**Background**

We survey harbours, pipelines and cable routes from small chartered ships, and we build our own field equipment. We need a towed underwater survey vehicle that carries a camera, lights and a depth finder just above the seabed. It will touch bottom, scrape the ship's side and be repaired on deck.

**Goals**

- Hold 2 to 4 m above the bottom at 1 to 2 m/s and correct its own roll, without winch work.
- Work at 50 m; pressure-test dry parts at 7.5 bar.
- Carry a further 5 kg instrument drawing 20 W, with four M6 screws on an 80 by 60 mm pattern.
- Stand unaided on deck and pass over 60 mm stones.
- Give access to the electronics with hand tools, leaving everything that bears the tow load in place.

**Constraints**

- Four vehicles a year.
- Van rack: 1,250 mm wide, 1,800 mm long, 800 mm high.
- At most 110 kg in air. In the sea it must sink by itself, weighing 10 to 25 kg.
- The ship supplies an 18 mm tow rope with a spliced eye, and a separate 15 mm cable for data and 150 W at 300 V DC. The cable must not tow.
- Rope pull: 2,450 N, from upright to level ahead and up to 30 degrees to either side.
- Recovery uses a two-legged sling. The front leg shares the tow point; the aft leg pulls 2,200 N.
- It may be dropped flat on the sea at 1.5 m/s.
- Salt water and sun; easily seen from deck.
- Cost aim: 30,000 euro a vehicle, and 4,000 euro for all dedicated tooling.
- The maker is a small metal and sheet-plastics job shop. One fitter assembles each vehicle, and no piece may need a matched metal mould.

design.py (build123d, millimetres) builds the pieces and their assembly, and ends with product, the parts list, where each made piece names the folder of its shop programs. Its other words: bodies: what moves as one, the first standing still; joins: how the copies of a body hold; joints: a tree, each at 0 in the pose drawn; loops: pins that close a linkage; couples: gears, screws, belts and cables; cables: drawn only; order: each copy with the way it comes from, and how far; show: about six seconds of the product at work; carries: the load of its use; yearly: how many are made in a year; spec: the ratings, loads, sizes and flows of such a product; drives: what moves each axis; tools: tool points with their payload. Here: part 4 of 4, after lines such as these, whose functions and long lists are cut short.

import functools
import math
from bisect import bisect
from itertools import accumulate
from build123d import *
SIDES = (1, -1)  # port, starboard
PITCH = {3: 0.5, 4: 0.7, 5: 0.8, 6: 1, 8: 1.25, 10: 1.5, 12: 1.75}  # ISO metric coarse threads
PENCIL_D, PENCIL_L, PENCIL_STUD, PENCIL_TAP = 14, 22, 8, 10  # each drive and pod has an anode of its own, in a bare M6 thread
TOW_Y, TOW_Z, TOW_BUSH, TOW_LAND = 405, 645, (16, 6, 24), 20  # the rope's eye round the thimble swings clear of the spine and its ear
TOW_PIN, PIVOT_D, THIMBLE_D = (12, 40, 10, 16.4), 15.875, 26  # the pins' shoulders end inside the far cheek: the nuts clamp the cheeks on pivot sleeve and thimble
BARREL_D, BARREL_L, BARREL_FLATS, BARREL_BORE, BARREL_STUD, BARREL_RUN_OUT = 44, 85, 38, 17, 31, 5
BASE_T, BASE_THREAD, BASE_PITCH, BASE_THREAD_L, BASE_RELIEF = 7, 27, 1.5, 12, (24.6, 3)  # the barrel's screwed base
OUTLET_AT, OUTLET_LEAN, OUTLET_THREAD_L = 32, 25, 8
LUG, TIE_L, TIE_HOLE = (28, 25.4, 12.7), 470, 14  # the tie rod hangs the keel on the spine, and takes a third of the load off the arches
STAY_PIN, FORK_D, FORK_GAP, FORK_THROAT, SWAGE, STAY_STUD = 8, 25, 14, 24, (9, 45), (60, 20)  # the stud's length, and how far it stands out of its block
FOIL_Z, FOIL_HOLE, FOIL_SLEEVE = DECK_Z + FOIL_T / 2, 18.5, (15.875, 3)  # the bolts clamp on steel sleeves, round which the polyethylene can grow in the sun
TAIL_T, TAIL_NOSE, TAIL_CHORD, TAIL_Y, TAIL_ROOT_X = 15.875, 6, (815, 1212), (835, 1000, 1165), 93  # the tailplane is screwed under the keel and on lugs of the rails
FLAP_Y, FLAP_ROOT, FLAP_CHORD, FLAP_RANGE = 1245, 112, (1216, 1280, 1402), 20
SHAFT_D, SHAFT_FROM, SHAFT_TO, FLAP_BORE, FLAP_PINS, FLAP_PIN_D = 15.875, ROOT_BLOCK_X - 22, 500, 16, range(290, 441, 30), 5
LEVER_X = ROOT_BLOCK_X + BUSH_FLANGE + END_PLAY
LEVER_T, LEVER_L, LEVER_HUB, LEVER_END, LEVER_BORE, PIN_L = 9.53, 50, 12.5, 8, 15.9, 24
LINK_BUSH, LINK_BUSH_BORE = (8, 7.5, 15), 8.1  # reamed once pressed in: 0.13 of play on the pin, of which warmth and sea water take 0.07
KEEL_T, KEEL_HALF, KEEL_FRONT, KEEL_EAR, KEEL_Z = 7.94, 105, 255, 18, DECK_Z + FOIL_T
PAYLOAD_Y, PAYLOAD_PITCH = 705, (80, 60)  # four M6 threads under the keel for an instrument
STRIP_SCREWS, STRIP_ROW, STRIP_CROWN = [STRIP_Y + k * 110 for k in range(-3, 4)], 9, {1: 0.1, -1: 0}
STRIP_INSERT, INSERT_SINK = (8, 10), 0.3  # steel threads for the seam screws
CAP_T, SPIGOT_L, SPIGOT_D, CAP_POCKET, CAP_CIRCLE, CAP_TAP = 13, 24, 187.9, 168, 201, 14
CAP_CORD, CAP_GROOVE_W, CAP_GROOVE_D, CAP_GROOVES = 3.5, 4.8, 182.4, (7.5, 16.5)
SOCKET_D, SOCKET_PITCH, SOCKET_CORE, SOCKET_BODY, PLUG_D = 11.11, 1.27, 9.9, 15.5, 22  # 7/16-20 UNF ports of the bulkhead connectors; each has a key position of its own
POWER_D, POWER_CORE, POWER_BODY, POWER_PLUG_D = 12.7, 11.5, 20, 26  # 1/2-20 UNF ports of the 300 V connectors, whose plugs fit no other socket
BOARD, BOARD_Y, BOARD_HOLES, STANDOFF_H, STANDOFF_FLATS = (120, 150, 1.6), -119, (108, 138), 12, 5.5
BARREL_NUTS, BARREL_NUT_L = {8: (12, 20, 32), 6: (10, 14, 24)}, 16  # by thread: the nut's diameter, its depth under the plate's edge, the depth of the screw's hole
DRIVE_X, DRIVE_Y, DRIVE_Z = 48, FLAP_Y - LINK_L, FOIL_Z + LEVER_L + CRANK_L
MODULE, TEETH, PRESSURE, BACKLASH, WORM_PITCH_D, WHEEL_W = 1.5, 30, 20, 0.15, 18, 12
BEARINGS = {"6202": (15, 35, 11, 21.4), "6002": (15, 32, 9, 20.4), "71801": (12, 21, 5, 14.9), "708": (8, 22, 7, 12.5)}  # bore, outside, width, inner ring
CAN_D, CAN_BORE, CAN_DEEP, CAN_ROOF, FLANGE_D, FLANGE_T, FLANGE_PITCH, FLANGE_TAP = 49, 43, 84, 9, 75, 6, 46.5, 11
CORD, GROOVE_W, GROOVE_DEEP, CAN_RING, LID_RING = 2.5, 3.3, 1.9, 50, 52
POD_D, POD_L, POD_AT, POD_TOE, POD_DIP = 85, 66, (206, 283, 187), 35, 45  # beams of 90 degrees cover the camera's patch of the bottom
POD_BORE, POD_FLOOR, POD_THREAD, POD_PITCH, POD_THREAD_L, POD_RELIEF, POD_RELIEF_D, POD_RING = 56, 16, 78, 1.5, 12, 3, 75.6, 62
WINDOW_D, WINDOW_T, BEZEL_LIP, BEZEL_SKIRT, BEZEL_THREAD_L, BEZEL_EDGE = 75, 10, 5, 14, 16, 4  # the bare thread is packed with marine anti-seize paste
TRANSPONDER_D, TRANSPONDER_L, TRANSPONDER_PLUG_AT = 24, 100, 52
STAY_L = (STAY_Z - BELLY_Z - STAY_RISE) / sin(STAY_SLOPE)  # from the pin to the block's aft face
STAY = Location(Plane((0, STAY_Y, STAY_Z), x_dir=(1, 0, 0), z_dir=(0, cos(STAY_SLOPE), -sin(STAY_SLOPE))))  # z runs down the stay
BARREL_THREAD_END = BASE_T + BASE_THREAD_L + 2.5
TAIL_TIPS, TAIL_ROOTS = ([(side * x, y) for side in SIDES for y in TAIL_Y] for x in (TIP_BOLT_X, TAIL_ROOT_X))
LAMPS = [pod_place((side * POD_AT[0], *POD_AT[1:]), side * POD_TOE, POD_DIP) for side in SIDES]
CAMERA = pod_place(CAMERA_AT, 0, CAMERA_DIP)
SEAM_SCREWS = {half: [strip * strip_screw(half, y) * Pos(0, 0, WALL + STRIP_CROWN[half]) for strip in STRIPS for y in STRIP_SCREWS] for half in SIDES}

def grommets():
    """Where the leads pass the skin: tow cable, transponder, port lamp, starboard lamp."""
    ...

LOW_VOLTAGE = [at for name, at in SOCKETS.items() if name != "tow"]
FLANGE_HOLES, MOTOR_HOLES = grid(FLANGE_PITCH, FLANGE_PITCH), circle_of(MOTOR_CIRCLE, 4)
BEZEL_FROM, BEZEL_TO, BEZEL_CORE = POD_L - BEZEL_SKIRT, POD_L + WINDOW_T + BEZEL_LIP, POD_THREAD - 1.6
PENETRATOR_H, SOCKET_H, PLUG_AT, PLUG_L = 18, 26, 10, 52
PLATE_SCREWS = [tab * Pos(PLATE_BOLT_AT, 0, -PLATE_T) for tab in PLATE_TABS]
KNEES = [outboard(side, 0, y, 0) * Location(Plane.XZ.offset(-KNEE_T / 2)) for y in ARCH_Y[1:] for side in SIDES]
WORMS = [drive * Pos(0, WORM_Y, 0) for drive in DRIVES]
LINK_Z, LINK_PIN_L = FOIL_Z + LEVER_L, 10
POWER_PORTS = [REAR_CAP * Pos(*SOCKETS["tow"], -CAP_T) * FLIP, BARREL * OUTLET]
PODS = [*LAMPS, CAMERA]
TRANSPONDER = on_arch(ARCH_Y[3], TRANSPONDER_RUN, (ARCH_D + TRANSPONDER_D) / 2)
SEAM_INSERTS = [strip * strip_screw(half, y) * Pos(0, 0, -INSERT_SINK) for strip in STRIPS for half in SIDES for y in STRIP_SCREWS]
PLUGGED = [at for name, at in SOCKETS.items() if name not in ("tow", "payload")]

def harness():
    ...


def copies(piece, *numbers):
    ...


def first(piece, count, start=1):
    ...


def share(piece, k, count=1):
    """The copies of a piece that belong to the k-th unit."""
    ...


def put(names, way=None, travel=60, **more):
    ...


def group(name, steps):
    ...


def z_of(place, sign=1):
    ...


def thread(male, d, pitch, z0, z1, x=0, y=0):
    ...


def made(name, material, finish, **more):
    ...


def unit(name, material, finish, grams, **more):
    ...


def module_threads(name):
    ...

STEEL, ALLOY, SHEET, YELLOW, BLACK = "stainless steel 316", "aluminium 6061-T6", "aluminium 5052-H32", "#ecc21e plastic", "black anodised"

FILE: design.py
MADE = [
    (STEEL, "stainless steel", "Runner, End post, Rail post, Side rail, Spar, Rear spar, Hanger, Tail lug, Post sleeve, Rail sleeve, Spar sleeve, Rear crossbar, Arch, Tow arch, Knee, Plate tab, "
                               "Spine, Lifting bail, Foil sleeve, Tail sleeve, Tie lug, Front crossbar, Tow cheek, Thimble, Pivot sleeve, Flap shaft, Lever, Crank, Link, Output shaft"),
    ("HDPE", YELLOW, "Wing, Tailplane, Flap"), ("ASA", YELLOW, "Upper shell, Tail cover, Lower shell"),
    ("HDPE", "white plastic", "Seam strip, Saddle, Saddle cap"), ("acetal (POM)", "black plastic", "Tow spacer"), ("foam", "orange foam", "Nose foam, Front foam, Rear foam"),
    (ALLOY, BLACK, "Keel, Stay block, Bearing block, Pressure tube, Front cap, Rear cap, Gear case, Case lid, Motor can"), (ALLOY, "aluminium", "Motor mount"),
    (ALLOY, "anodised aluminium", "Ballast block"), (SHEET, BLACK, "Lamp bar, Camera bracket, Trim tab"),
    (SHEET, "anodised aluminium", "Port shelf, Starboard shelf, Tray"), ("steel C45", "steel", "Worm"), ("FR4", "green plastic", "Control board")]

FASTENERS = {  # A4; screws without a lock nut go into metal threads with medium threadlocker, the link pins too
    "ROD M8x470": "Tie rod", "ISO4017 M8x55": "Crossbar bolt", "ISO4017 M8x70": "Keel bolt", "ISO7040 M8": "Crossbar nut, Wing nut, Keel nut, Tie nut, Stay nut",
    "ISO7040 M5": "Plate nut", "ISO7040 M6": "Anode nut, Tip block nut, Stay pin nut",
    "ISO7040 M10": "Tow nut", "ISO7040 M12": "Barrel nut", "ISO7089 M10": "Tow washer", "ISO7089 M8": "Tie washer, Stay washer, Clamp washer", "ISO7380 M5x25": "Plate screw", "ISO7380 M5x16": "Seam screw",
    "ISO7380 M6x25": "Shelf screw, Tail screw", "ISO7380 M8x65": "Wing screw", "ISO4762 M3x6": "Board screw", "ISO4762 M3x8": "Module screw, Converter screw", "ISO4762 M3x10": "Insert screw",
    "ISO4762 M3x14": "Motor screw", "ISO4762 M4x8": "Tray screw, Cap earth screw", "ISO4762 M4x12": "Earth screw", "ISO4762 M4x16": "Lid screw, Can screw", "ISO10511 M4": "Earth nut",
    "ISO4762 M5x12": "Pod screw", "ISO4762 M5x14": "Bracket screw, Lamp screw",
    "ISO4762 M5x16": "Altimeter screw", "ISO4762 M5x25": "Cap screw", "ISO4762 M6x14": "Anode screw, Lamp bar screw", "ISO4762 M6x25": "Root block screw, Drive bolt",
    "ISO4762 M6x50": "Anode bolt", "ISO10642 M6x16": "Ballast screw", "ISO4762 M6x60": "Tip block bolt", "ISO4762 M8x40": "Saddle bolt", "ISO4762 M8x55": "Clamp screw",
    "ISO4762 M8x25": "Hanger bolt", "ISO10642 M8x25": "Stay block screw", "ISO4026 M4x6": "Worm set screw", "ISO2338 6x28": "Housing dowel"}
GEAR_MOTOR = "brushless planetary gear motor 36 mm, 24 V 20 W, 20:1, 150 rpm, 0.9 N m, with Hall sensors and a keyed socket"
POD_THREADS = [thread(True, POD_THREAD, POD_PITCH, POD_L - POD_THREAD_L, POD_L)]
BUSH = ("filled pa6 with solid lubricant", "dark grey plastic")
PIECES = {
    **{name: entry for material, finish, names in MADE for piece in names.split(", ") for name, entry in made(piece, material, finish).items()},
    **made("Port side plate", "ASA", "#e4e0d0 plastic", folder="side_plate"), **made("Starboard side plate", "ASA", "#45413a plastic", folder="side_plate"),
    **made("Termination barrel", STEEL, "stainless steel", threads=[thread(False, BASE_THREAD, BASE_PITCH, BASE_T, BARREL_THREAD_END)]),
    **made("Barrel base", STEEL, "stainless steel", threads=[thread(True, 12, 1.75, -BARREL_STUD, -BARREL_RUN_OUT), thread(True, BASE_THREAD, BASE_PITCH, BASE_T + BASE_RELIEF[1], BASE_T + BASE_THREAD_L)]),
    **made("Pod body", ALLOY, BLACK, threads=POD_THREADS), **made("Lamp body", ALLOY, BLACK, threads=POD_THREADS),
    **made("Bezel", ALLOY, BLACK, threads=[thread(False, POD_THREAD, POD_PITCH, BEZEL_FROM, BEZEL_FROM + BEZEL_THREAD_L)]),
    **{name: {"bought": size, "material": STEEL, "finish": "stainless steel"} for size, names in FASTENERS.items() for name in names.split(", ")},
    **{f"{name} bearing {ring} ring": {"bought": f"BEARING {size}"} for name, size in (("Output", "6202"), ("Lid", "6002")) for ring in ("inner", "outer")},
    **{f"{name} bearing {ring} ring": unit(f"angular contact ball bearing {size} AC, 25 degrees, {' x '.join(map(str, BEARINGS[size][:3]))}", "bearing steel 100Cr6", "steel", grams)
       for name, size, masses in (("Neck", "71801", (2, 4)), ("Foot", "708", (4, 8))) for ring, grams in zip(("inner", "outer"), masses)},
    "Worm wheel": unit("throated worm wheel, module 1.5, 30 teeth, right hand, for a one-start worm of 18 pitch diameter, hub 28 x 24, bore 15 H7 with keyway", "phosphor bronze", "bronze", 185),
    **{f"{name} O-ring": {"bought": f"ORING {bore}x{cord}", "material": "rubber NBR"}
       for name, bore, cord in (("Lid", LID_RING, CORD), ("Can", CAN_RING, CORD), ("Window", POD_RING, CORD), ("Cap", 180, CAP_CORD))},
    "Sensor magnet": unit("encoder magnet, disc 6 x 2.5, diametrically magnetised, NdFeB N45H, nickel plated", "magnet NdFeB", "chrome", 0.5),
    "Wing washer": unit("large or penny washer ISO7093 M8, 24 x 2, A4", STEEL, "stainless steel", 6.2),
    "Tail washer": unit("large or penny washer ISO7093 M6, 18 x 1.6, A4", STEEL, "stainless steel", 2.8),
    "Tow shim": unit("shim rings DIN 988 25 x 35, A4, a pack picked to suit", STEEL, "stainless steel", 1.9),
    "Tow bush": unit("flanged plain bush 16 x 18 x 6, flange 24, plastic", *BUSH, 0.8),
    "Flap bush": unit("flanged plain bush 16 x 18 x 17, flange 24, plastic", *BUSH, 1.6),
    "Link bush": unit(f"flanged plain bush 8 x 10 x 7.5, flange 15, plastic, reamed to {LINK_BUSH_BORE} once pressed in", *BUSH, 0.4),
    "Tow pin": unit("shoulder screw 12 x 40, M10, ISO 7379, A4", STEEL, "stainless steel", 62, threads=[thread(True, 10, 1.5, -TOW_PIN[1] - TOW_PIN[3], -TOW_PIN[1])]),
    "Link pin": unit("shoulder screw 8 x 10, M6, ISO 7379, A4", STEEL, "stainless steel", 12, threads=[thread(True, 6, 1, -21, -10)]),
    **{name: unit("slotted spring pin ISO 8752 5 x 24, stainless", STEEL, "stainless steel", 2.4) for name in ("Flap pin", "Lever pin")},
    "Stay": unit("wire rope stay 5 mm 1 x 19, stainless, breaking at 20 kN, with swaged fork and M8 stud", STEEL, "stainless steel", 215,
                 threads=[thread(True, 8, 1.25, STAY_L + STAY_STUD[1] - STAY_STUD[0], STAY_L + STAY_STUD[1])]),
    "Stay pin": unit("shoulder screw 8 x 25, M6, ISO 7379, A4", STEEL, "stainless steel", 18, threads=[thread(True, 6, 1, -FORK_D - 11, -FORK_D)]),
    **{name: unit(f"cross dowel barrel nut M{d}, {BARREL_NUTS[d][0]} x {BARREL_NUT_L}, slotted, A4", STEEL, "stainless steel", grams,
                  threads=[{"male": False, "d": d, "pitch": PITCH[d], "from": [0, -BARREL_NUTS[d][0] / 2, 0], "to": [0, BARREL_NUTS[d][0] / 2, 0]}])
       for name, d, grams in (("Saddle nut", 8, 10), ("Shelf nut", 6, 7.5))},
    "Seam insert": unit("threaded insert M5 in M8, 10 long, A4", STEEL, "stainless steel", 2.3,
                        threads=[thread(True, 8, 1.25, -STRIP_INSERT[1], 0), thread(False, 5, 0.8, -STRIP_INSERT[1], 0)]),
    "Shear pin": unit("grooved shear pin 4 x 28, bronze, necked to 2.5", "phosphor bronze", "bronze", 3),
    "Wheel key": unit("parallel key DIN6885 A 5 x 5 x 22, steel C45", "steel C45", "steel", 4.1),
    "Wheel spacer": unit("shim rings DIN 988 15 x 21, a pack picked to suit", "steel C45", "steel", 1.3),
    "Worm shim": unit("shim rings DIN 988 8 x 14, a pack picked to suit", "steel C45", "steel", 0.4),
    "Motor plug": unit("keyed wire-to-board plug, 8 poles, 1.5 pitch, 2 A", "nylon", "white plastic", 0.8),
    "Shaft seal": unit("rotary shaft seal 15 x 30 x 7, pressure type, 10 bar, FKM", "rubber FKM", "black rubber", 7),
    "Gear motor": unit(GEAR_MOTOR, "steel and aluminium", "steel", 310, threads=[thread(False, 3, 0.5, 0, 7, x, y) for x, y in MOTOR_HOLES]),
    "Gear motor shaft": unit(GEAR_MOTOR, "steel C45", "steel", 10),
    "Angle sensor": unit("absolute magnetic angle sensor, 12 bit, 5 V, potted for 10 bar, 18 mm", "epoxy", "black plastic", 6),
    "Penetrator": unit("cable penetrator M10 with O-ring, for 6 mm cable, 100 bar", "aluminium", BLACK, 12, threads=[thread(True, 10, 1.5, -CAN_ROOF, 0)]),
    **{name: unit(f"wet-mate power {kind} 300 V 5 A with earth contact and a data pair, keyed, 1/2-20 with O-ring", STEEL, "stainless steel", 70,
                  threads=[thread(True, POWER_D, SOCKET_PITCH, -length, 0), thread(True, POWER_BODY, 1.5, PLUG_AT, SOCKET_H)])
       for name, kind, length in (("Power inlet", "inlet", CAP_T), ("Power outlet", "outlet", OUTLET_THREAD_L))},
    "Power plug": unit("wet-mate power plug 300 V 5 A with locking sleeve, keyed, moulded on its lead", "neoprene and acetal", "#e6e0c8 plastic", 30,
                       threads=[thread(False, POWER_BODY, 1.5, 0, SOCKET_H - PLUG_AT)]),
    "Bulkhead connector": unit("wet-mate bulkhead connector, up to 10 contacts, 5 A, with a coding key, 7/16-20 with O-ring", STEEL, "stainless steel", 45,
                               threads=[thread(True, SOCKET_D, SOCKET_PITCH, -CAP_T, 0), thread(True, SOCKET_BODY, 1.5, PLUG_AT, SOCKET_H)]),
    **{name: unit(f"wet-mate {kind}, with locking sleeve and coding key", "neoprene and acetal", "black plastic", grams, threads=[thread(False, SOCKET_BODY, 1.5, 0, SOCKET_H - PLUG_AT)])
       for name, kind, grams in (("Cable plug", "cable plug, moulded on its lead", 22), ("Dummy plug", "dummy plug", 12))},
    "Depth sensor": unit("pressure and temperature sensor 30 bar, I2C, 5 V, M10 with O-ring", STEEL, "stainless steel", 25, threads=[thread(True, 10, 1.5, -CAP_T, 0)]),
    "Vacuum plug": unit("vacuum test port M10 with O-ring and plug", STEEL, "stainless steel", 30, threads=[thread(True, 10, 1.5, -CAP_T, 0)]),
    "Tow lead boot": unit("slit rubber grommet with boot for a 28 mm hole, 9 mm cable, 4 mm panel", "rubber EPDM", "black rubber", 9, flexible=True),
    "Grommet": unit("slit rubber grommet for a 23 mm hole, 6 mm cable, 4 mm panel", "rubber EPDM", "black rubber", 5, flexible=True),
    "Slot strip": unit("push-in sealing strip, T section 18 wide, for an 11 mm gap in a 4 mm panel, cut to 400", "rubber EPDM", "#ecc21e rubber", 48, flexible=True),
    "Window": unit("flat port 75 x 10, polished cast acrylic", "acrylic", "clear", 52),
    "Lamp module": unit("LED module 24 V 20 W, dimmable, on a metal-core board, with four 90 degree lenses", "aluminium", "white plastic", 40),
    "Camera module": unit("low-light camera module 12 V 2 W with lens and mounting flange", "aluminium", "black plastic", 70),
    "Altimeter": unit("echo-sounding altimeter 500 kHz, 12 V 1 W, serial, flanged", "acetal", "black plastic", 160),
    "Transponder": unit("acoustic positioning transponder 12 V 3 W, 24 x 100, with a wet-mate socket", "polyurethane", "#e4e0d0 plastic", 90,
                        threads=[thread(True, SOCKET_BODY, 1.5, TRANSPONDER_PLUG_AT, TRANSPONDER_PLUG_AT + SOCKET_H - PLUG_AT)]),
    "Power converter": unit("isolated DC-DC converter 300 V to 24 V, 150 W, full brick, with input fuse", "aluminium", "black plastic", 230, threads=module_threads("converter")),
    "Modem": unit("two-wire Ethernet modem with two network ports and a serial port, 12 V 3 W", "aluminium", "grey plastic", 90, threads=module_threads("modem")),
    "Video server": unit("video server with camera supply, 12 V 3 W", "aluminium", "blue plastic", 120, threads=module_threads("video")),
    "Compass": unit("compass and inclinometer module, I2C, 5 V", "aluminium", "red plastic", 15, threads=module_threads("compass")),
    "Earth lug": unit("crimp ring terminal M4 for the earth wire, 1 mm2, tinned", "copper", "tin", 0.6),
    **{f"{name} lock washer": unit("serrated lock washer M4, DIN 6798 A", STEEL, "stainless steel", 0.2) for name in ("Earth", "Lid", "Can")},
    "Cap lock washer": unit("serrated lock washer M5, DIN 6798 A", STEEL, "stainless steel", 0.4),
    "Thermal pad": unit("thermal pad 54 x 0.5, 3 W/mK, die-cut", "silicone", "grey rubber", 3),
    "Leak probe": unit("leak probe, self-adhesive", "FR4", "blue plastic", 1),
    "Standoff": unit("hexagon standoff M3 x 12, female-female, 5.5 across flats, brass", "brass", "brass", 2.11, threads=[thread(False, 3, 0.5, z, STANDOFF_H / 2) for z in (0, STANDOFF_H)]),
    "Anode": unit("zinc anode 80 x 28 x 14, bolt-on", "zinc", "zinc", 180),
    "Pencil anode": unit("zinc pencil anode 14 x 22, with hexagon and M6 stud", "zinc", "zinc", 26, threads=[thread(True, 6, 1, -PENCIL_STUD, 0)]),
    **{name: unit(f"releasable cable tie 9 mm, nylon, 530 N, round {what}", "nylon", "#e9e2c9 plastic", 3)
       for name, what in (("Transponder tie", "40 mm"), ("Cable lashing", "32 mm"), ("Lead lashing", "23 mm"))},
    "Harness tie": unit("cable tie 9 x 780, nylon, 780 N", "nylon", "black plastic", 12),
    **{f"{which} foam strap": unit(f"cable tie 12 x {length}, nylon, 1100 N", "nylon", "black plastic", 10) for which, length in (("Nose", 500), ("Front", 580), ("Rear", 580))}}

ABOVE, BELOW, AHEAD, ASTERN = (0, 0, 1), (0, 0, -1), (0, -1, 0), (0, 1, 0)
FLANKS, BLOCKS = list(zip((1, 2), SIDES, ("port", "starboard"))), ("Nose", "Front", "Rear")
ARCHES = ["Arch-1", "Tow arch-1", "Arch-2", "Arch-3"]


def bearing(name, k):
    return [f"{name} bearing inner ring-{k}", f"{name} bearing outer ring-{k}"]


def drive_steps(k, side, name):
    out, inward = (side, 0, 0), (-side, 0, 0)
    return [
        group(f"{name} worm", [put(f"Worm-{k}"), put(bearing("Neck", k), ABOVE, 20), put(f"Worm shim-{k}", BELOW, 20), put(bearing("Foot", k), BELOW, 20)]),
        group(f"{name} motor", [put(f"Motor mount-{k}"), put([f"Gear motor-{k}", f"Gear motor shaft-{k}"], ABOVE, 30), put(share("Motor screw", k, 4), BELOW, 30),
                                put(f"@{name} worm", BELOW, 30), put(f"Worm set screw-{k}", out, 25)]),
        group(f"{name} output", [put(f"Output shaft-{k}"), put(f"Wheel key-{k}", (0, side, 0), 10), put(bearing("Lid", k), inward, 15)]),
        group(f"{name} lid", [put(f"Case lid-{k}"), put(f"Lid O-ring-{k}", out, 20)]), group(f"{name} can", [put(f"Motor can-{k}"), put(f"Penetrator-{k}", ABOVE, 20)]),
        group(f"{name} link", [put(f"Link-{k}"), put(share("Link bush", k, 2), inward, 15)]),
        # The wheel goes in beside the worm and is moved into mesh; the shaft follows through it, while a sleeve through the seals' bore backs the output bearing's inner ring
        group(f"{name} drive", [
            put(f"Gear case-{k}"), put(f"@{name} motor", ABOVE, 85), put(bearing("Output", k), inward, 60), put(f"Wheel spacer-{k}", inward, 50),
            put(f"Worm wheel-{k}", path=[[0, -side * 2.8, 0], [-side * 50, 0, 0]]), put(f"@{name} output", inward, 90),
            put(f"@{name} lid", inward, 30), put(share("Lid lock washer", k, 4), inward, 10), put(share("Lid screw", k, 4), inward, 25),
            put(f"Shaft seal-{2 * k - 1}", out, 35), put(f"Shaft seal-{2 * k}", out, 35), put(f"Pencil anode-{k}", ABOVE, 20),
            put(f"Can O-ring-{k}", ABOVE, 80), put(f"Motor plug-{k}", ABOVE, 15), put(f"@{name} can", ABOVE, 80), put(share("Can lock washer", k, 4), ABOVE, 100), put(share("Can screw", k, 4), ABOVE, 115),
            put(f"Vacuum plug-{k + 1}", (0, -side, 0), 25), put(f"Crank-{k}", out, 20), put(f"Shear pin-{k}", (0, -side, 0), 70), put(f"@{name} link", out, 20), put(f"Link pin-{2 * k - 1}", out, 30)])]


def pod_steps(k, name, body, insert):
    ahead, behind = z_of(PODS[k - 1]), z_of(PODS[k - 1], -1)
    return group(name, [put(body), put(f"Penetrator-{k + 2}", behind, 20), put(f"Pencil anode-{k + 2}", behind, 20), put(f"Thermal pad-{k}", ahead, 60), put(insert, ahead, 60),
                        put(share("Insert screw", k, 2), ahead, 70), put(f"Window O-ring-{k}", ahead, 10), put(f"Window-{k}", ahead, 15), put(f"Bezel-{k}", ahead, 35)])


def flotation_steps(k, name):
    return group(f"{name} flotation", [put(f"{name.capitalize()} shelf-1"), put([f"{which} foam-{k}" for which in BLOCKS], ABOVE),
                                       put([strap for which in BLOCKS for strap in share(f"{which} foam strap", k, 2)], in_place="tied")])


def tail_steps(start, way):
    return [put(share(f"Tail {piece}", start, len(TAIL_TIPS)), way, 30) for piece in ("sleeve", "washer", "screw")]


def seam_steps(start, half):
    return [put(share("Seam screw", start + k, len(STRIP_SCREWS)), z_of(SEAM_SCREWS[half][(k - 1) * len(STRIP_SCREWS)]), 30) for k in (1, 2)]


def strip_steps(k):
    count = len(STRIP_SCREWS)
    return group(f"strip {k}", [put(f"Seam strip-{k}"), *(put(share("Seam insert", row, count), z_of(SEAM_INSERTS[(row - 1) * count]), 20) for row in (2 * k - 1, 2 * k))])


def assembly_order():
    boot, shoulder, *flanks = grommets()
    return [
        put(first("Runner", 2)), put(first("End post", 4) + first("Rail post", 4), ABOVE), put(first("Side rail", 2), ABOVE, 200), put(first("Spar", 2), ABOVE, 200),
        *(put(f"Post sleeve-{k}", (side, 0, 0), 40) for k, side, _ in FLANKS), put(first("Rail sleeve", 6) + first("Spar sleeve", 8), ABOVE, 40), put(first("Tail lug", len(TAIL_TIPS)), ABOVE),
        put(["Rear spar-1", "Rear crossbar-1"], ASTERN, 100), put(first("Hanger", 2), BELOW), put(ARCHES, ABOVE, 200), put("Spine-1", path=[[0, 0, -70], [0, -1500, 0]]), put(first("Knee", len(KNEES)), AHEAD, 20),
        *(put(share("Plate tab", k, 4), (side, 0, 0), 40) for k, side, _ in FLANKS),
        put("Tie lug-1", (-1, 0, 0), 40), put("Lifting bail-1", ABOVE), *(put(f"Tow bush-{k}", (side, 0, 0), 30) for k, side, _ in FLANKS),
        put(first("Ballast block", 2), ASTERN, 100), put(first("Ballast screw", 4), BELOW, 25),
        *(put(f"Wing-{k}", path=[[0, 0, 2], [-side * 60, 0, 0], [0, -900, 0]]) for k, side, _ in FLANKS),
        put(first("Foil sleeve", 8), ABOVE, 28), put(first("Wing washer", 4), ABOVE, 20), put(first("Wing screw", 4), ABOVE, 75), put(first("Wing nut", 4), BELOW, 20),
        put("Tailplane-1", path=[[0, 0, 2], [0, 650, 0]]), *tail_steps(1, ABOVE),
        put(first("Anode", 2), BELOW, 20), put(first("Anode bolt", 2), BELOW, 62), put(first("Anode nut", 2), ABOVE, 20),
        *(step for k, side, name in FLANKS for step in (
            group(f"{name} tip bearing", [put(f"Bearing block-{k}"), put(f"Flap bush-{k}", (-side, 0, 0), 25)]), put(f"@{name} tip bearing", (side, 0, 0), 100),
            put(share("Tip block bolt", k, 2), ABOVE, 75), put(share("Tip block nut", k, 2), BELOW, 20),
            put(f"{name.capitalize()} side plate-1", (-side, 0, 0), 100),
            *(step for j in range(4 * k - 4, 4 * k) for step in (put(f"Plate screw-{j + 1}", z_of(PLATE_SCREWS[j], -1), 40), put(f"Plate nut-{j + 1}", z_of(PLATE_SCREWS[j]), 20))),
            group(f"{name} root bearing", [put(f"Bearing block-{k + 2}"), put(f"Flap bush-{k + 2}", (side, 0, 0), 25), put(f"Angle sensor-{k}", (-side, 0, 0), 20)]),
            group(f"{name} shaft", [put(f"Flap shaft-{k}"), put(f"Sensor magnet-{k}", (-side, 0, 0), 10)]), strip_steps(k),
            *drive_steps(k, side, name), pod_steps(k, f"{name} lamp", f"Lamp body-{k}", f"Lamp module-{k}"), flotation_steps(k, name))),
        pod_steps(3, "camera pod", "Pod body-1", "Camera module-1"),
        group("camera", [put("Camera bracket-1"), put("@camera pod", z_of(CAMERA), 30), put(first("Pod screw", 2), z_of(CAMERA, -1), 25)]),
        group("electronics", [
            put("Tray-1"), put("Earth lock washer-1", ABOVE, 10), put("Earth lug-1", ABOVE, 10), put("Earth lug-2", ABOVE, 10), put("Earth screw-1", ABOVE, 20), put("Earth nut-1", BELOW, 40),
            put("Power converter-1", BELOW, 90), put(first("Converter screw", 4), ABOVE, 20), put(first("Standoff", 4) + ["Modem-1", "Video server-1", "Compass-1"], ABOVE, 30),
            put(first("Module screw", 10), BELOW, 90), put("Control board-1", ABOVE, 30), put(first("Board screw", 4), ABOVE, 20), put("Leak probe-1", path=[[0, 15, 0], [0, 0, -30]])]),
        group("rear end", [put("Rear cap-1"), put(first("Bulkhead connector", len(LOW_VOLTAGE)) + ["Power inlet-1", "Depth sensor-1", "Vacuum plug-1"], ASTERN, 25), put("Cap O-ring-3", AHEAD, 30), put("Cap O-ring-4", AHEAD, 30),
                           put("Earth lock washer-2", AHEAD, 30), put("Earth lug-3", AHEAD, 30), put("Cap earth screw-1", AHEAD, 40), put("@electronics", AHEAD, 40), put(first("Tray screw", 2), path=[[0, -30, 0], [0, 0, -80]])]),
        group("front end", [put("Front cap-1"), put("Cap O-ring-1", ASTERN, 30), put("Cap O-ring-2", ASTERN, 30), put("Anode-4", AHEAD, 20), put("Anode screw-2", AHEAD, 30)]),
        group("housing", [put("Pressure tube-1"), put("@front end", AHEAD, 40), put(first("Cap lock washer", 6), AHEAD, 20), put(first("Cap screw", 6), AHEAD, 45),
                          put("@rear end", ASTERN, 420), put(first("Cap lock washer", 6, 7), ASTERN, 40), put(first("Cap screw", 6, 7), ASTERN, 70)]),
        group("lower hull", [put("Lower shell-1"), *(put(f"@strip {k}", path=[[0, 0, 60]]) for k in (1, 2)), *seam_steps(0, -1)]),
        *(step for k in (1, 2) for step in (group(f"saddle {k}", [put(f"Saddle-{k}"), put(share("Saddle nut", k, 4), AHEAD, 25)]),
                                            group(f"clamp {k}", [put(f"Saddle cap-{k}"), put(share("Shelf nut", k, 2), AHEAD, 25)]))),
        group("termination", [put("Termination barrel-1"), put("Power outlet-1", z_of(POWER_PORTS[1]), 20), put("Barrel base-1", (1, 0, 0), 20)]),
        group("hull", [
            put("Keel-1"), put("Housing dowel-1", ABOVE, 20), put("Stay block-1", ABOVE, 20), put(first("Stay block screw", 2), BELOW, 40),
            put("Anode-3", BELOW, 30), put("Anode screw-1", BELOW, 40), put("Lamp bar-1", BELOW, 70), put(first("Lamp bar screw", 4), BELOW, 40), put("@lower hull", ABOVE, 70),
            *(put(f"@saddle {k}", ABOVE, 200) for k in (1, 2)), put(first("Saddle bolt", 4), BELOW, 60), put("@camera", ABOVE, 200), put(first("Bracket screw", 2), ABOVE, 200),
            put("Altimeter-1", ABOVE, 200), put(first("Altimeter screw", 3), ABOVE, 200), put("@port drive", ABOVE, 260), put("@starboard drive", ABOVE, 260), put(first("Drive bolt", 8), BELOW, 50),
            *(step for k, _, name in FLANKS for step in (put(f"@{name} lamp", z_of(LAMPS[k - 1]), 25), put(share("Lamp screw", k, 2), z_of(LAMPS[k - 1], -1), 25))),
            *(put(f"Grommet-{k + 1}", z_of(flanks[k - 1]), 20) for k in (1, 2))]),  # once the lamps' plugs have passed their holes
        # The angle sensors' lead is laid in the tailplane's groove before the keel covers it; its plug is then passed up into the hull, and the slit grommet follows
        put("@hull", path=[[0, 0, 2], [0, -1700, 0]]),
        *(put(copies("Keel nut", k, k + 2), (side, 0, 0), 40) for k, side, _ in FLANKS), put(first("Keel bolt", 4), BELOW, 75),
        put("Trim tab-1", ASTERN, 100), put(first("Hanger bolt", 2), BELOW, 40), *tail_steps(2, BELOW),
        put("Stay-1", in_place="threaded"), put("Stay pin-1", (1, 0, 0), 40), put("Stay pin nut-1", (-1, 0, 0), 20),
        *(put(name, path=[[round(20.5 * v, 2) for v in z_of(STAY)], [300, 0, 0], [0, -1500, 0]]) for name in ("Stay washer-1", "Stay nut-1")),
        group("tie", [put("Tie rod-1"), put("Tie nut-1", ABOVE, 20)]), put("@tie", ABOVE, TIE_L + 10), put("Tie washer-1", BELOW, 20), put("Tie nut-2", BELOW, 20),
        put("@port root bearing", BELOW, 30), put("@starboard root bearing", BELOW, 30), put(first("Root block screw", 4), BELOW, 40), put("Grommet-4", ABOVE, 20),
        put(first("Lever", 2), BELOW, 80), *(put(f"Link pin-{2 * k}", (side, 0, 0), 30) for k, side, _ in FLANKS),
        put(first("Flap", 2), ASTERN, 200), *(put(f"@{name} shaft", (side, 0, 0), 520) for _, side, name in FLANKS),
        put(first("Flap pin", 2 * len(FLAP_PINS)), BELOW, 40), put(first("Lever pin", 2), ASTERN, 120),
        # From here on the order is also that of a service, backward: covers, flotation, clamps and housing come out past stay and tie rod
        put("@housing", path=[[0, 0, 85], [100, 0, 63], [0, 0, 22], [0, -1000, 0]]), *(put(f"@clamp {k}", path=[[0, 0, 101], [650, 0, 0]]) for k in (1, 2)),
        put(first("Clamp washer", 4), ABOVE, 110), put(first("Clamp screw", 4), ABOVE, 150),
        put(first("Cable plug", len(PLUGGED)) + ["Power plug-1", "Dummy plug-1"], path=[[0, 25, 0]]), put("Harness tie-1", in_place="tied"),
        *(put(f"@{name} flotation", path=[[0, 0, 4], [side * 25, 0, 0], [0, -1400, 0]]) for _, side, name in FLANKS), put(first("Shelf screw", 4), ABOVE, 150),
        # The free plugs of the tow and transponder leads are passed out through their holes as the covers slide home; the slit grommets follow
        put("Upper shell-1", path=[[0, 0, 3], [0, -950, 0]]), put("Tow lead boot-1", z_of(boot), 20), put("Slot strip-1", ABOVE, 12),
        put("Tail cover-1", path=[[0, 0, 3], [0, 800, 0]]), put("Grommet-1", z_of(shoulder), 20), *seam_steps(2, 1),
        put("Front crossbar-1", AHEAD, 150), *(step for k, side, _ in FLANKS for step in (put(f"Crossbar bolt-{k}", (-side, 0, 0), 60), put(f"Crossbar nut-{k}", (side, 0, 0), 40))),
        put("@termination", (-1, 0, 0), 40), put("Barrel nut-1", (1, 0, 0), 30), put("Power plug-2", z_of(POWER_PORTS[1]), 25),
        group("tow link", [put("Tow cheek-1"), put("Tow pin-2", (1, 0, 0), 70), put("Thimble-1", (-1, 0, 0), 60), put("Tow cheek-2", (-1, 0, 0), 40), put("Tow washer-2", (-1, 0, 0), 30), put("Tow nut-2", (-1, 0, 0), 30)]),
        put("Pivot sleeve-1", (1, 0, 0), 40), *(put(f"Tow {piece}-{k}", (side, 0, 0), 20) for piece in ("shim", "spacer") for k, side, _ in FLANKS),
        put("@tow link", ABOVE), put("Tow pin-1", (1, 0, 0), 70), put("Tow washer-1", (-1, 0, 0), 30), put("Tow nut-1", (-1, 0, 0), 30),
        put("Transponder-1", ABOVE, 120), put(f"Cable plug-{len(PLUGGED) + 1}", z_of(TRANSPONDER), 25),
        put(first("Transponder tie", 2) + first("Cable lashing", 4) + first("Lead lashing", 2), in_place="tied")]


def joined(kind, *pairs):
    return [[a, b, kind] for a, b in pairs]


def side_joins(k, name):
    return [
        *joined("weld", *((f"Runner-{k}", post) for post in copies("End post", k, k + 2) + copies("Rail post", k, k + 2)),
                *((f"Side rail-{k}", other) for other in copies("Rail post", k, k + 2) + [f"End post-{k + 2}", "Spar-1", "Spar-2", *ARCHES[1:], *share("Tail lug", k, len(TAIL_Y))]),
                *((f"End post-{k + 2}", other) for other in ("Rear spar-1", "Rear crossbar-1")), (f"End post-{k}", "Arch-1"), (f"Hanger-{k}", "Rear spar-1"),
                *((f"Knee-{k + 2 * j}", other) for j, arch in enumerate(ARCHES[1:]) for other in (arch, "Spine-1")),
                *((tab, ARCHES[2 + j // 2]) for j, tab in enumerate(share("Plate tab", k, 4))),
                (f"Post sleeve-{k}", f"End post-{k}"), *((sleeve, f"Side rail-{k}") for sleeve in share("Rail sleeve", k, 3))),  # TIG
        *joined("press", *((f"Flap bush-{j}", f"Bearing block-{j}") for j in (k, k + 2)), *((bush, f"Link-{k}") for bush in share("Link bush", k, 2)),
                *((pin, other) for pin in share("Flap pin", k, len(FLAP_PINS)) for other in (f"Flap shaft-{k}", f"Flap-{k}")),
                (f"Lever pin-{k}", f"Flap shaft-{k}"), (f"Lever pin-{k}", f"Lever-{k}"), (f"Shear pin-{k}", f"Output shaft-{k}"), (f"Shear pin-{k}", f"Crank-{k}"),
                *((seal, f"Gear case-{k}") for seal in share("Shaft seal", k, 2)), *((f"{which} bearing inner ring-{k}", f"Output shaft-{k}") for which in ("Output", "Lid")), (f"Tow bush-{k}", "Spine-1"),
                (f"Foot bearing inner ring-{k}", f"Worm-{k}"), (f"Neck bearing inner ring-{k}", f"Worm-{k}"), (f"Motor plug-{k}", f"Gear motor-{k}")),
        *joined("glue", (f"Sensor magnet-{k}", f"Flap shaft-{k}"), (f"Angle sensor-{k}", f"Bearing block-{k + 2}")),
        *joined("snap", (f"Grommet-{k + 1}", "Lower shell-1")),
        *joined("tie", *((strap, other) for which in BLOCKS for strap in share(f"{which} foam strap", k, 2) for other in (f"{name.capitalize()} shelf-1", f"{which} foam-{k}")),
                (f"Transponder tie-{k}", "Transponder-1"), (f"Transponder tie-{k}", ARCHES[3]), (f"Lead lashing-{k}", ARCHES[3]),
                *((tie, ARCHES[k - 1]) for tie in share("Cable lashing", k, 2)))]


def side_bodies(k, name):
    return {
        f"{name} flap": [f"Flap-{k}", f"Flap shaft-{k}", *share("Flap pin", k, len(FLAP_PINS)), f"Lever-{k}", f"Lever pin-{k}", f"Sensor magnet-{k}", f"Link pin-{2 * k}"],
        f"{name} link": [f"Link-{k}", *share("Link bush", k, 2)],
        f"{name} crank": [*(f"{piece}-{k}" for piece in ("Crank", "Shear pin", "Output shaft", "Worm wheel", "Wheel key", "Wheel spacer")),
                          f"Output bearing inner ring-{k}", f"Lid bearing inner ring-{k}", f"Link pin-{2 * k - 1}"],
        f"{name} worm": [f"{piece}-{k}" for piece in ("Worm", "Worm shim", "Worm set screw", "Gear motor shaft", "Foot bearing inner ring", "Neck bearing inner ring")]}


def hinge(name, on, at, axis=(1, 0, 0), **more):
    return {"name": name, "type": "hinge", "on": on, "moves": name, "at": list(at), "axis": list(axis), **more}


def side_joints(k, side, name):
    return [hinge(f"{name} flap", "sled", (side * FLAP_ROOT, FLAP_Y, FOIL_Z), range=[-FLAP_RANGE, FLAP_RANGE]),
            hinge(f"{name} crank", "sled", (side * DRIVE_X, DRIVE_Y, DRIVE_Z)),
            hinge(f"{name} link", f"{name} crank", (side * (LEVER_X + LEVER_T + LINK_PIN_L / 2), DRIVE_Y, LINK_Z)),
            hinge(f"{name} worm", "sled", WORMS[k - 1].position, (0, 0, 1))]


product = {
    "name": "Towed underwater survey vehicle",
    "yearly": 4,
    "pieces": PIECES,
    "bodies": {"sled": [], "tow link": [*(copy for piece in ("Tow cheek", "Tow spacer", "Tow pin", "Tow washer", "Tow nut") for copy in first(piece, 2)), "Thimble-1", "Pivot sleeve-1"],
               **{body: names for k, _, name in FLANKS for body, names in side_bodies(k, name).items()}},
    "joins": [*(join for k, _, name in FLANKS for join in side_joins(k, name)), *joined("weld", *(("Spine-1", other) for other in ARCHES + ["Tie lug-1", "Lifting bail-1"])),
              *joined("weld", *((sleeve, f"Spar-{k}") for k in (1, 2) for sleeve in share("Spar sleeve", k, 4))),
              *joined("press", ("Housing dowel-1", "Keel-1")),
              *joined("snap", ("Tow lead boot-1", "Upper shell-1"), ("Slot strip-1", "Upper shell-1"), ("Grommet-1", "Tail cover-1"), ("Grommet-4", "Lower shell-1")),
              *joined("glue", ("Leak probe-1", "Tray-1")), *joined("tie", ("Harness tie-1", "Pressure tube-1"))],
    # The rope on the thimble tows, between upright and 90 degrees forward; the lashed cable brings only power and data
    # For the lift a slip line through the bail keeps the vehicle level; it is drawn out once the vehicle is afloat, and hooked on again for the recovery
    "joints": [hinge("tow link", "sled", (0, TOW_Y, TOW_Z), range=[-75, 90], holds_by="load"), *(joint for flank in FLANKS for joint in side_joints(*flank))],
    "loops": [{"between": [f"{name} link", f"{name} flap"], "at": [side * (LEVER_X + LEVER_T + LINK_PIN_L / 2), FLAP_Y, LINK_Z], "axis": [1, 0, 0]} for _, side, name in FLANKS],
    "couples": [{"follows": f"{name} worm", "drive": f"{name} crank", "ratio": -side * TEETH, "between": [f"Worm-{k}", f"Worm wheel-{k}"]} for k, side, name in FLANKS],
    # 20:1 planetary, 30:1 worm and 2:1 linkage: 3000 rpm at the motor is 15 degrees a second at the flap. The driver's limit of 0.77 A gives 0.83 N m at the worm.
    # The peak is what is sure with cold, worn grease; in fresh grease the crank stalls at 12 N m (24 at the flap in mid travel), well under its shear pin's 21
    "drives": [{"joint": f"{name} flap", "by": [f"Gear motor-{k}", f"Gear motor shaft-{k}"], "rated": 5, "peak": 10, "speed": 15, "brake": False} for k, _, name in FLANKS],
    "tools": [{"on": "Keel-1", "at": [0, PAYLOAD_Y, KEEL_Z], "payload_kg": 5}],
    # Supply:
    # 300 V 0.5 A from the ship's isolated deck unit, whose latching stop button and insulation monitor cut it, and so both drives; tow cable, the barrel's outlet, tow lead, power inlet, power converter.
    # 24 V 6 A from the power converter, through a quick 1.25 A fuse, in a holder like all on the board, for each of: two MOSFET bridges (4 A, off until the controller starts them), two lamps (0.85 A) and the payload socket (20 W).
    # A 2 A fuse, a diode and a capacitor feed the board's regulators, which so ride out the blowing of any other fuse.
    # 12 V 2 A from the first regulator: the bridges' MC33035 commutators and the modem; video server with its camera, altimeter and transponder, each on its own fuse.
    # 5 V 1 A from the second: controller, compass, depth sensor, leak probe, and the two angle sensors on their own fuse and lead.
    # On the board, a plug fits only headers of its own rail: JST PH for 5 V, XH of three or four poles for 12 V, XH of two for 24 V, XH of eight for the motors, VH for the supply.
    # Each drive lead carries three phases, three Hall lines, ground and its commutator's current-limited Hall supply. The worms lock themselves, so there are no brakes.
    # The cable's earth core ends on the tray's stud, from which a wire bonds the rear cap; its earthed steel braid in the barrel bonds the frame. Drives, pods and sensors see 24 V at most.
    # A lead with several cores is drawn as one cord
    "cables": harness(),
    "order": assembly_order(),
    "show": [{"move": {"tow link": 60}, "seconds": 1.2}, {"move": {"port flap": 20, "starboard flap": 20}, "seconds": 1.3}, {"move": {"port flap": -20, "starboard flap": -20, "tow link": 75}, "seconds": 2.7},
             {"move": {"port flap": 15, "starboard flap": -15, "tow link": 50}, "seconds": 2.3}, {"move": {"port flap": 0, "starboard flap": 0, "tow link": 0}, "seconds": 1.2}],
    "carries": [{"on": ["Keel-1"], "newtons": 50}],
    "spec": {"grams": 83000, "size": [1100, None, None], "volts": 300, "watts": 150, "ip": 68,
             # The tow rope's load holds from upright to level, with a lead of up to 30 degrees to either side; a sling's leg takes 2200 N when the hull comes up full of water at twice its weight
             "loads": [*({"joint": f"{name} flap", "newton_metres": 25} for _, _, name in FLANKS), {"on": "Thimble-1", "newtons": 2450, "way": [0, 0, 1]},
                       {"on": "Thimble-1", "newtons": 2450, "way": [0.5, 0, 0.87]},
                       {"on": "Spine-1", "newtons": 2450, "way": [0, -1, 0], "at": [0, TOW_Y, TOW_Z]}, {"on": "Lifting bail-1", "newtons": 2200, "way": [0, -0.57, 0.82]}]}}
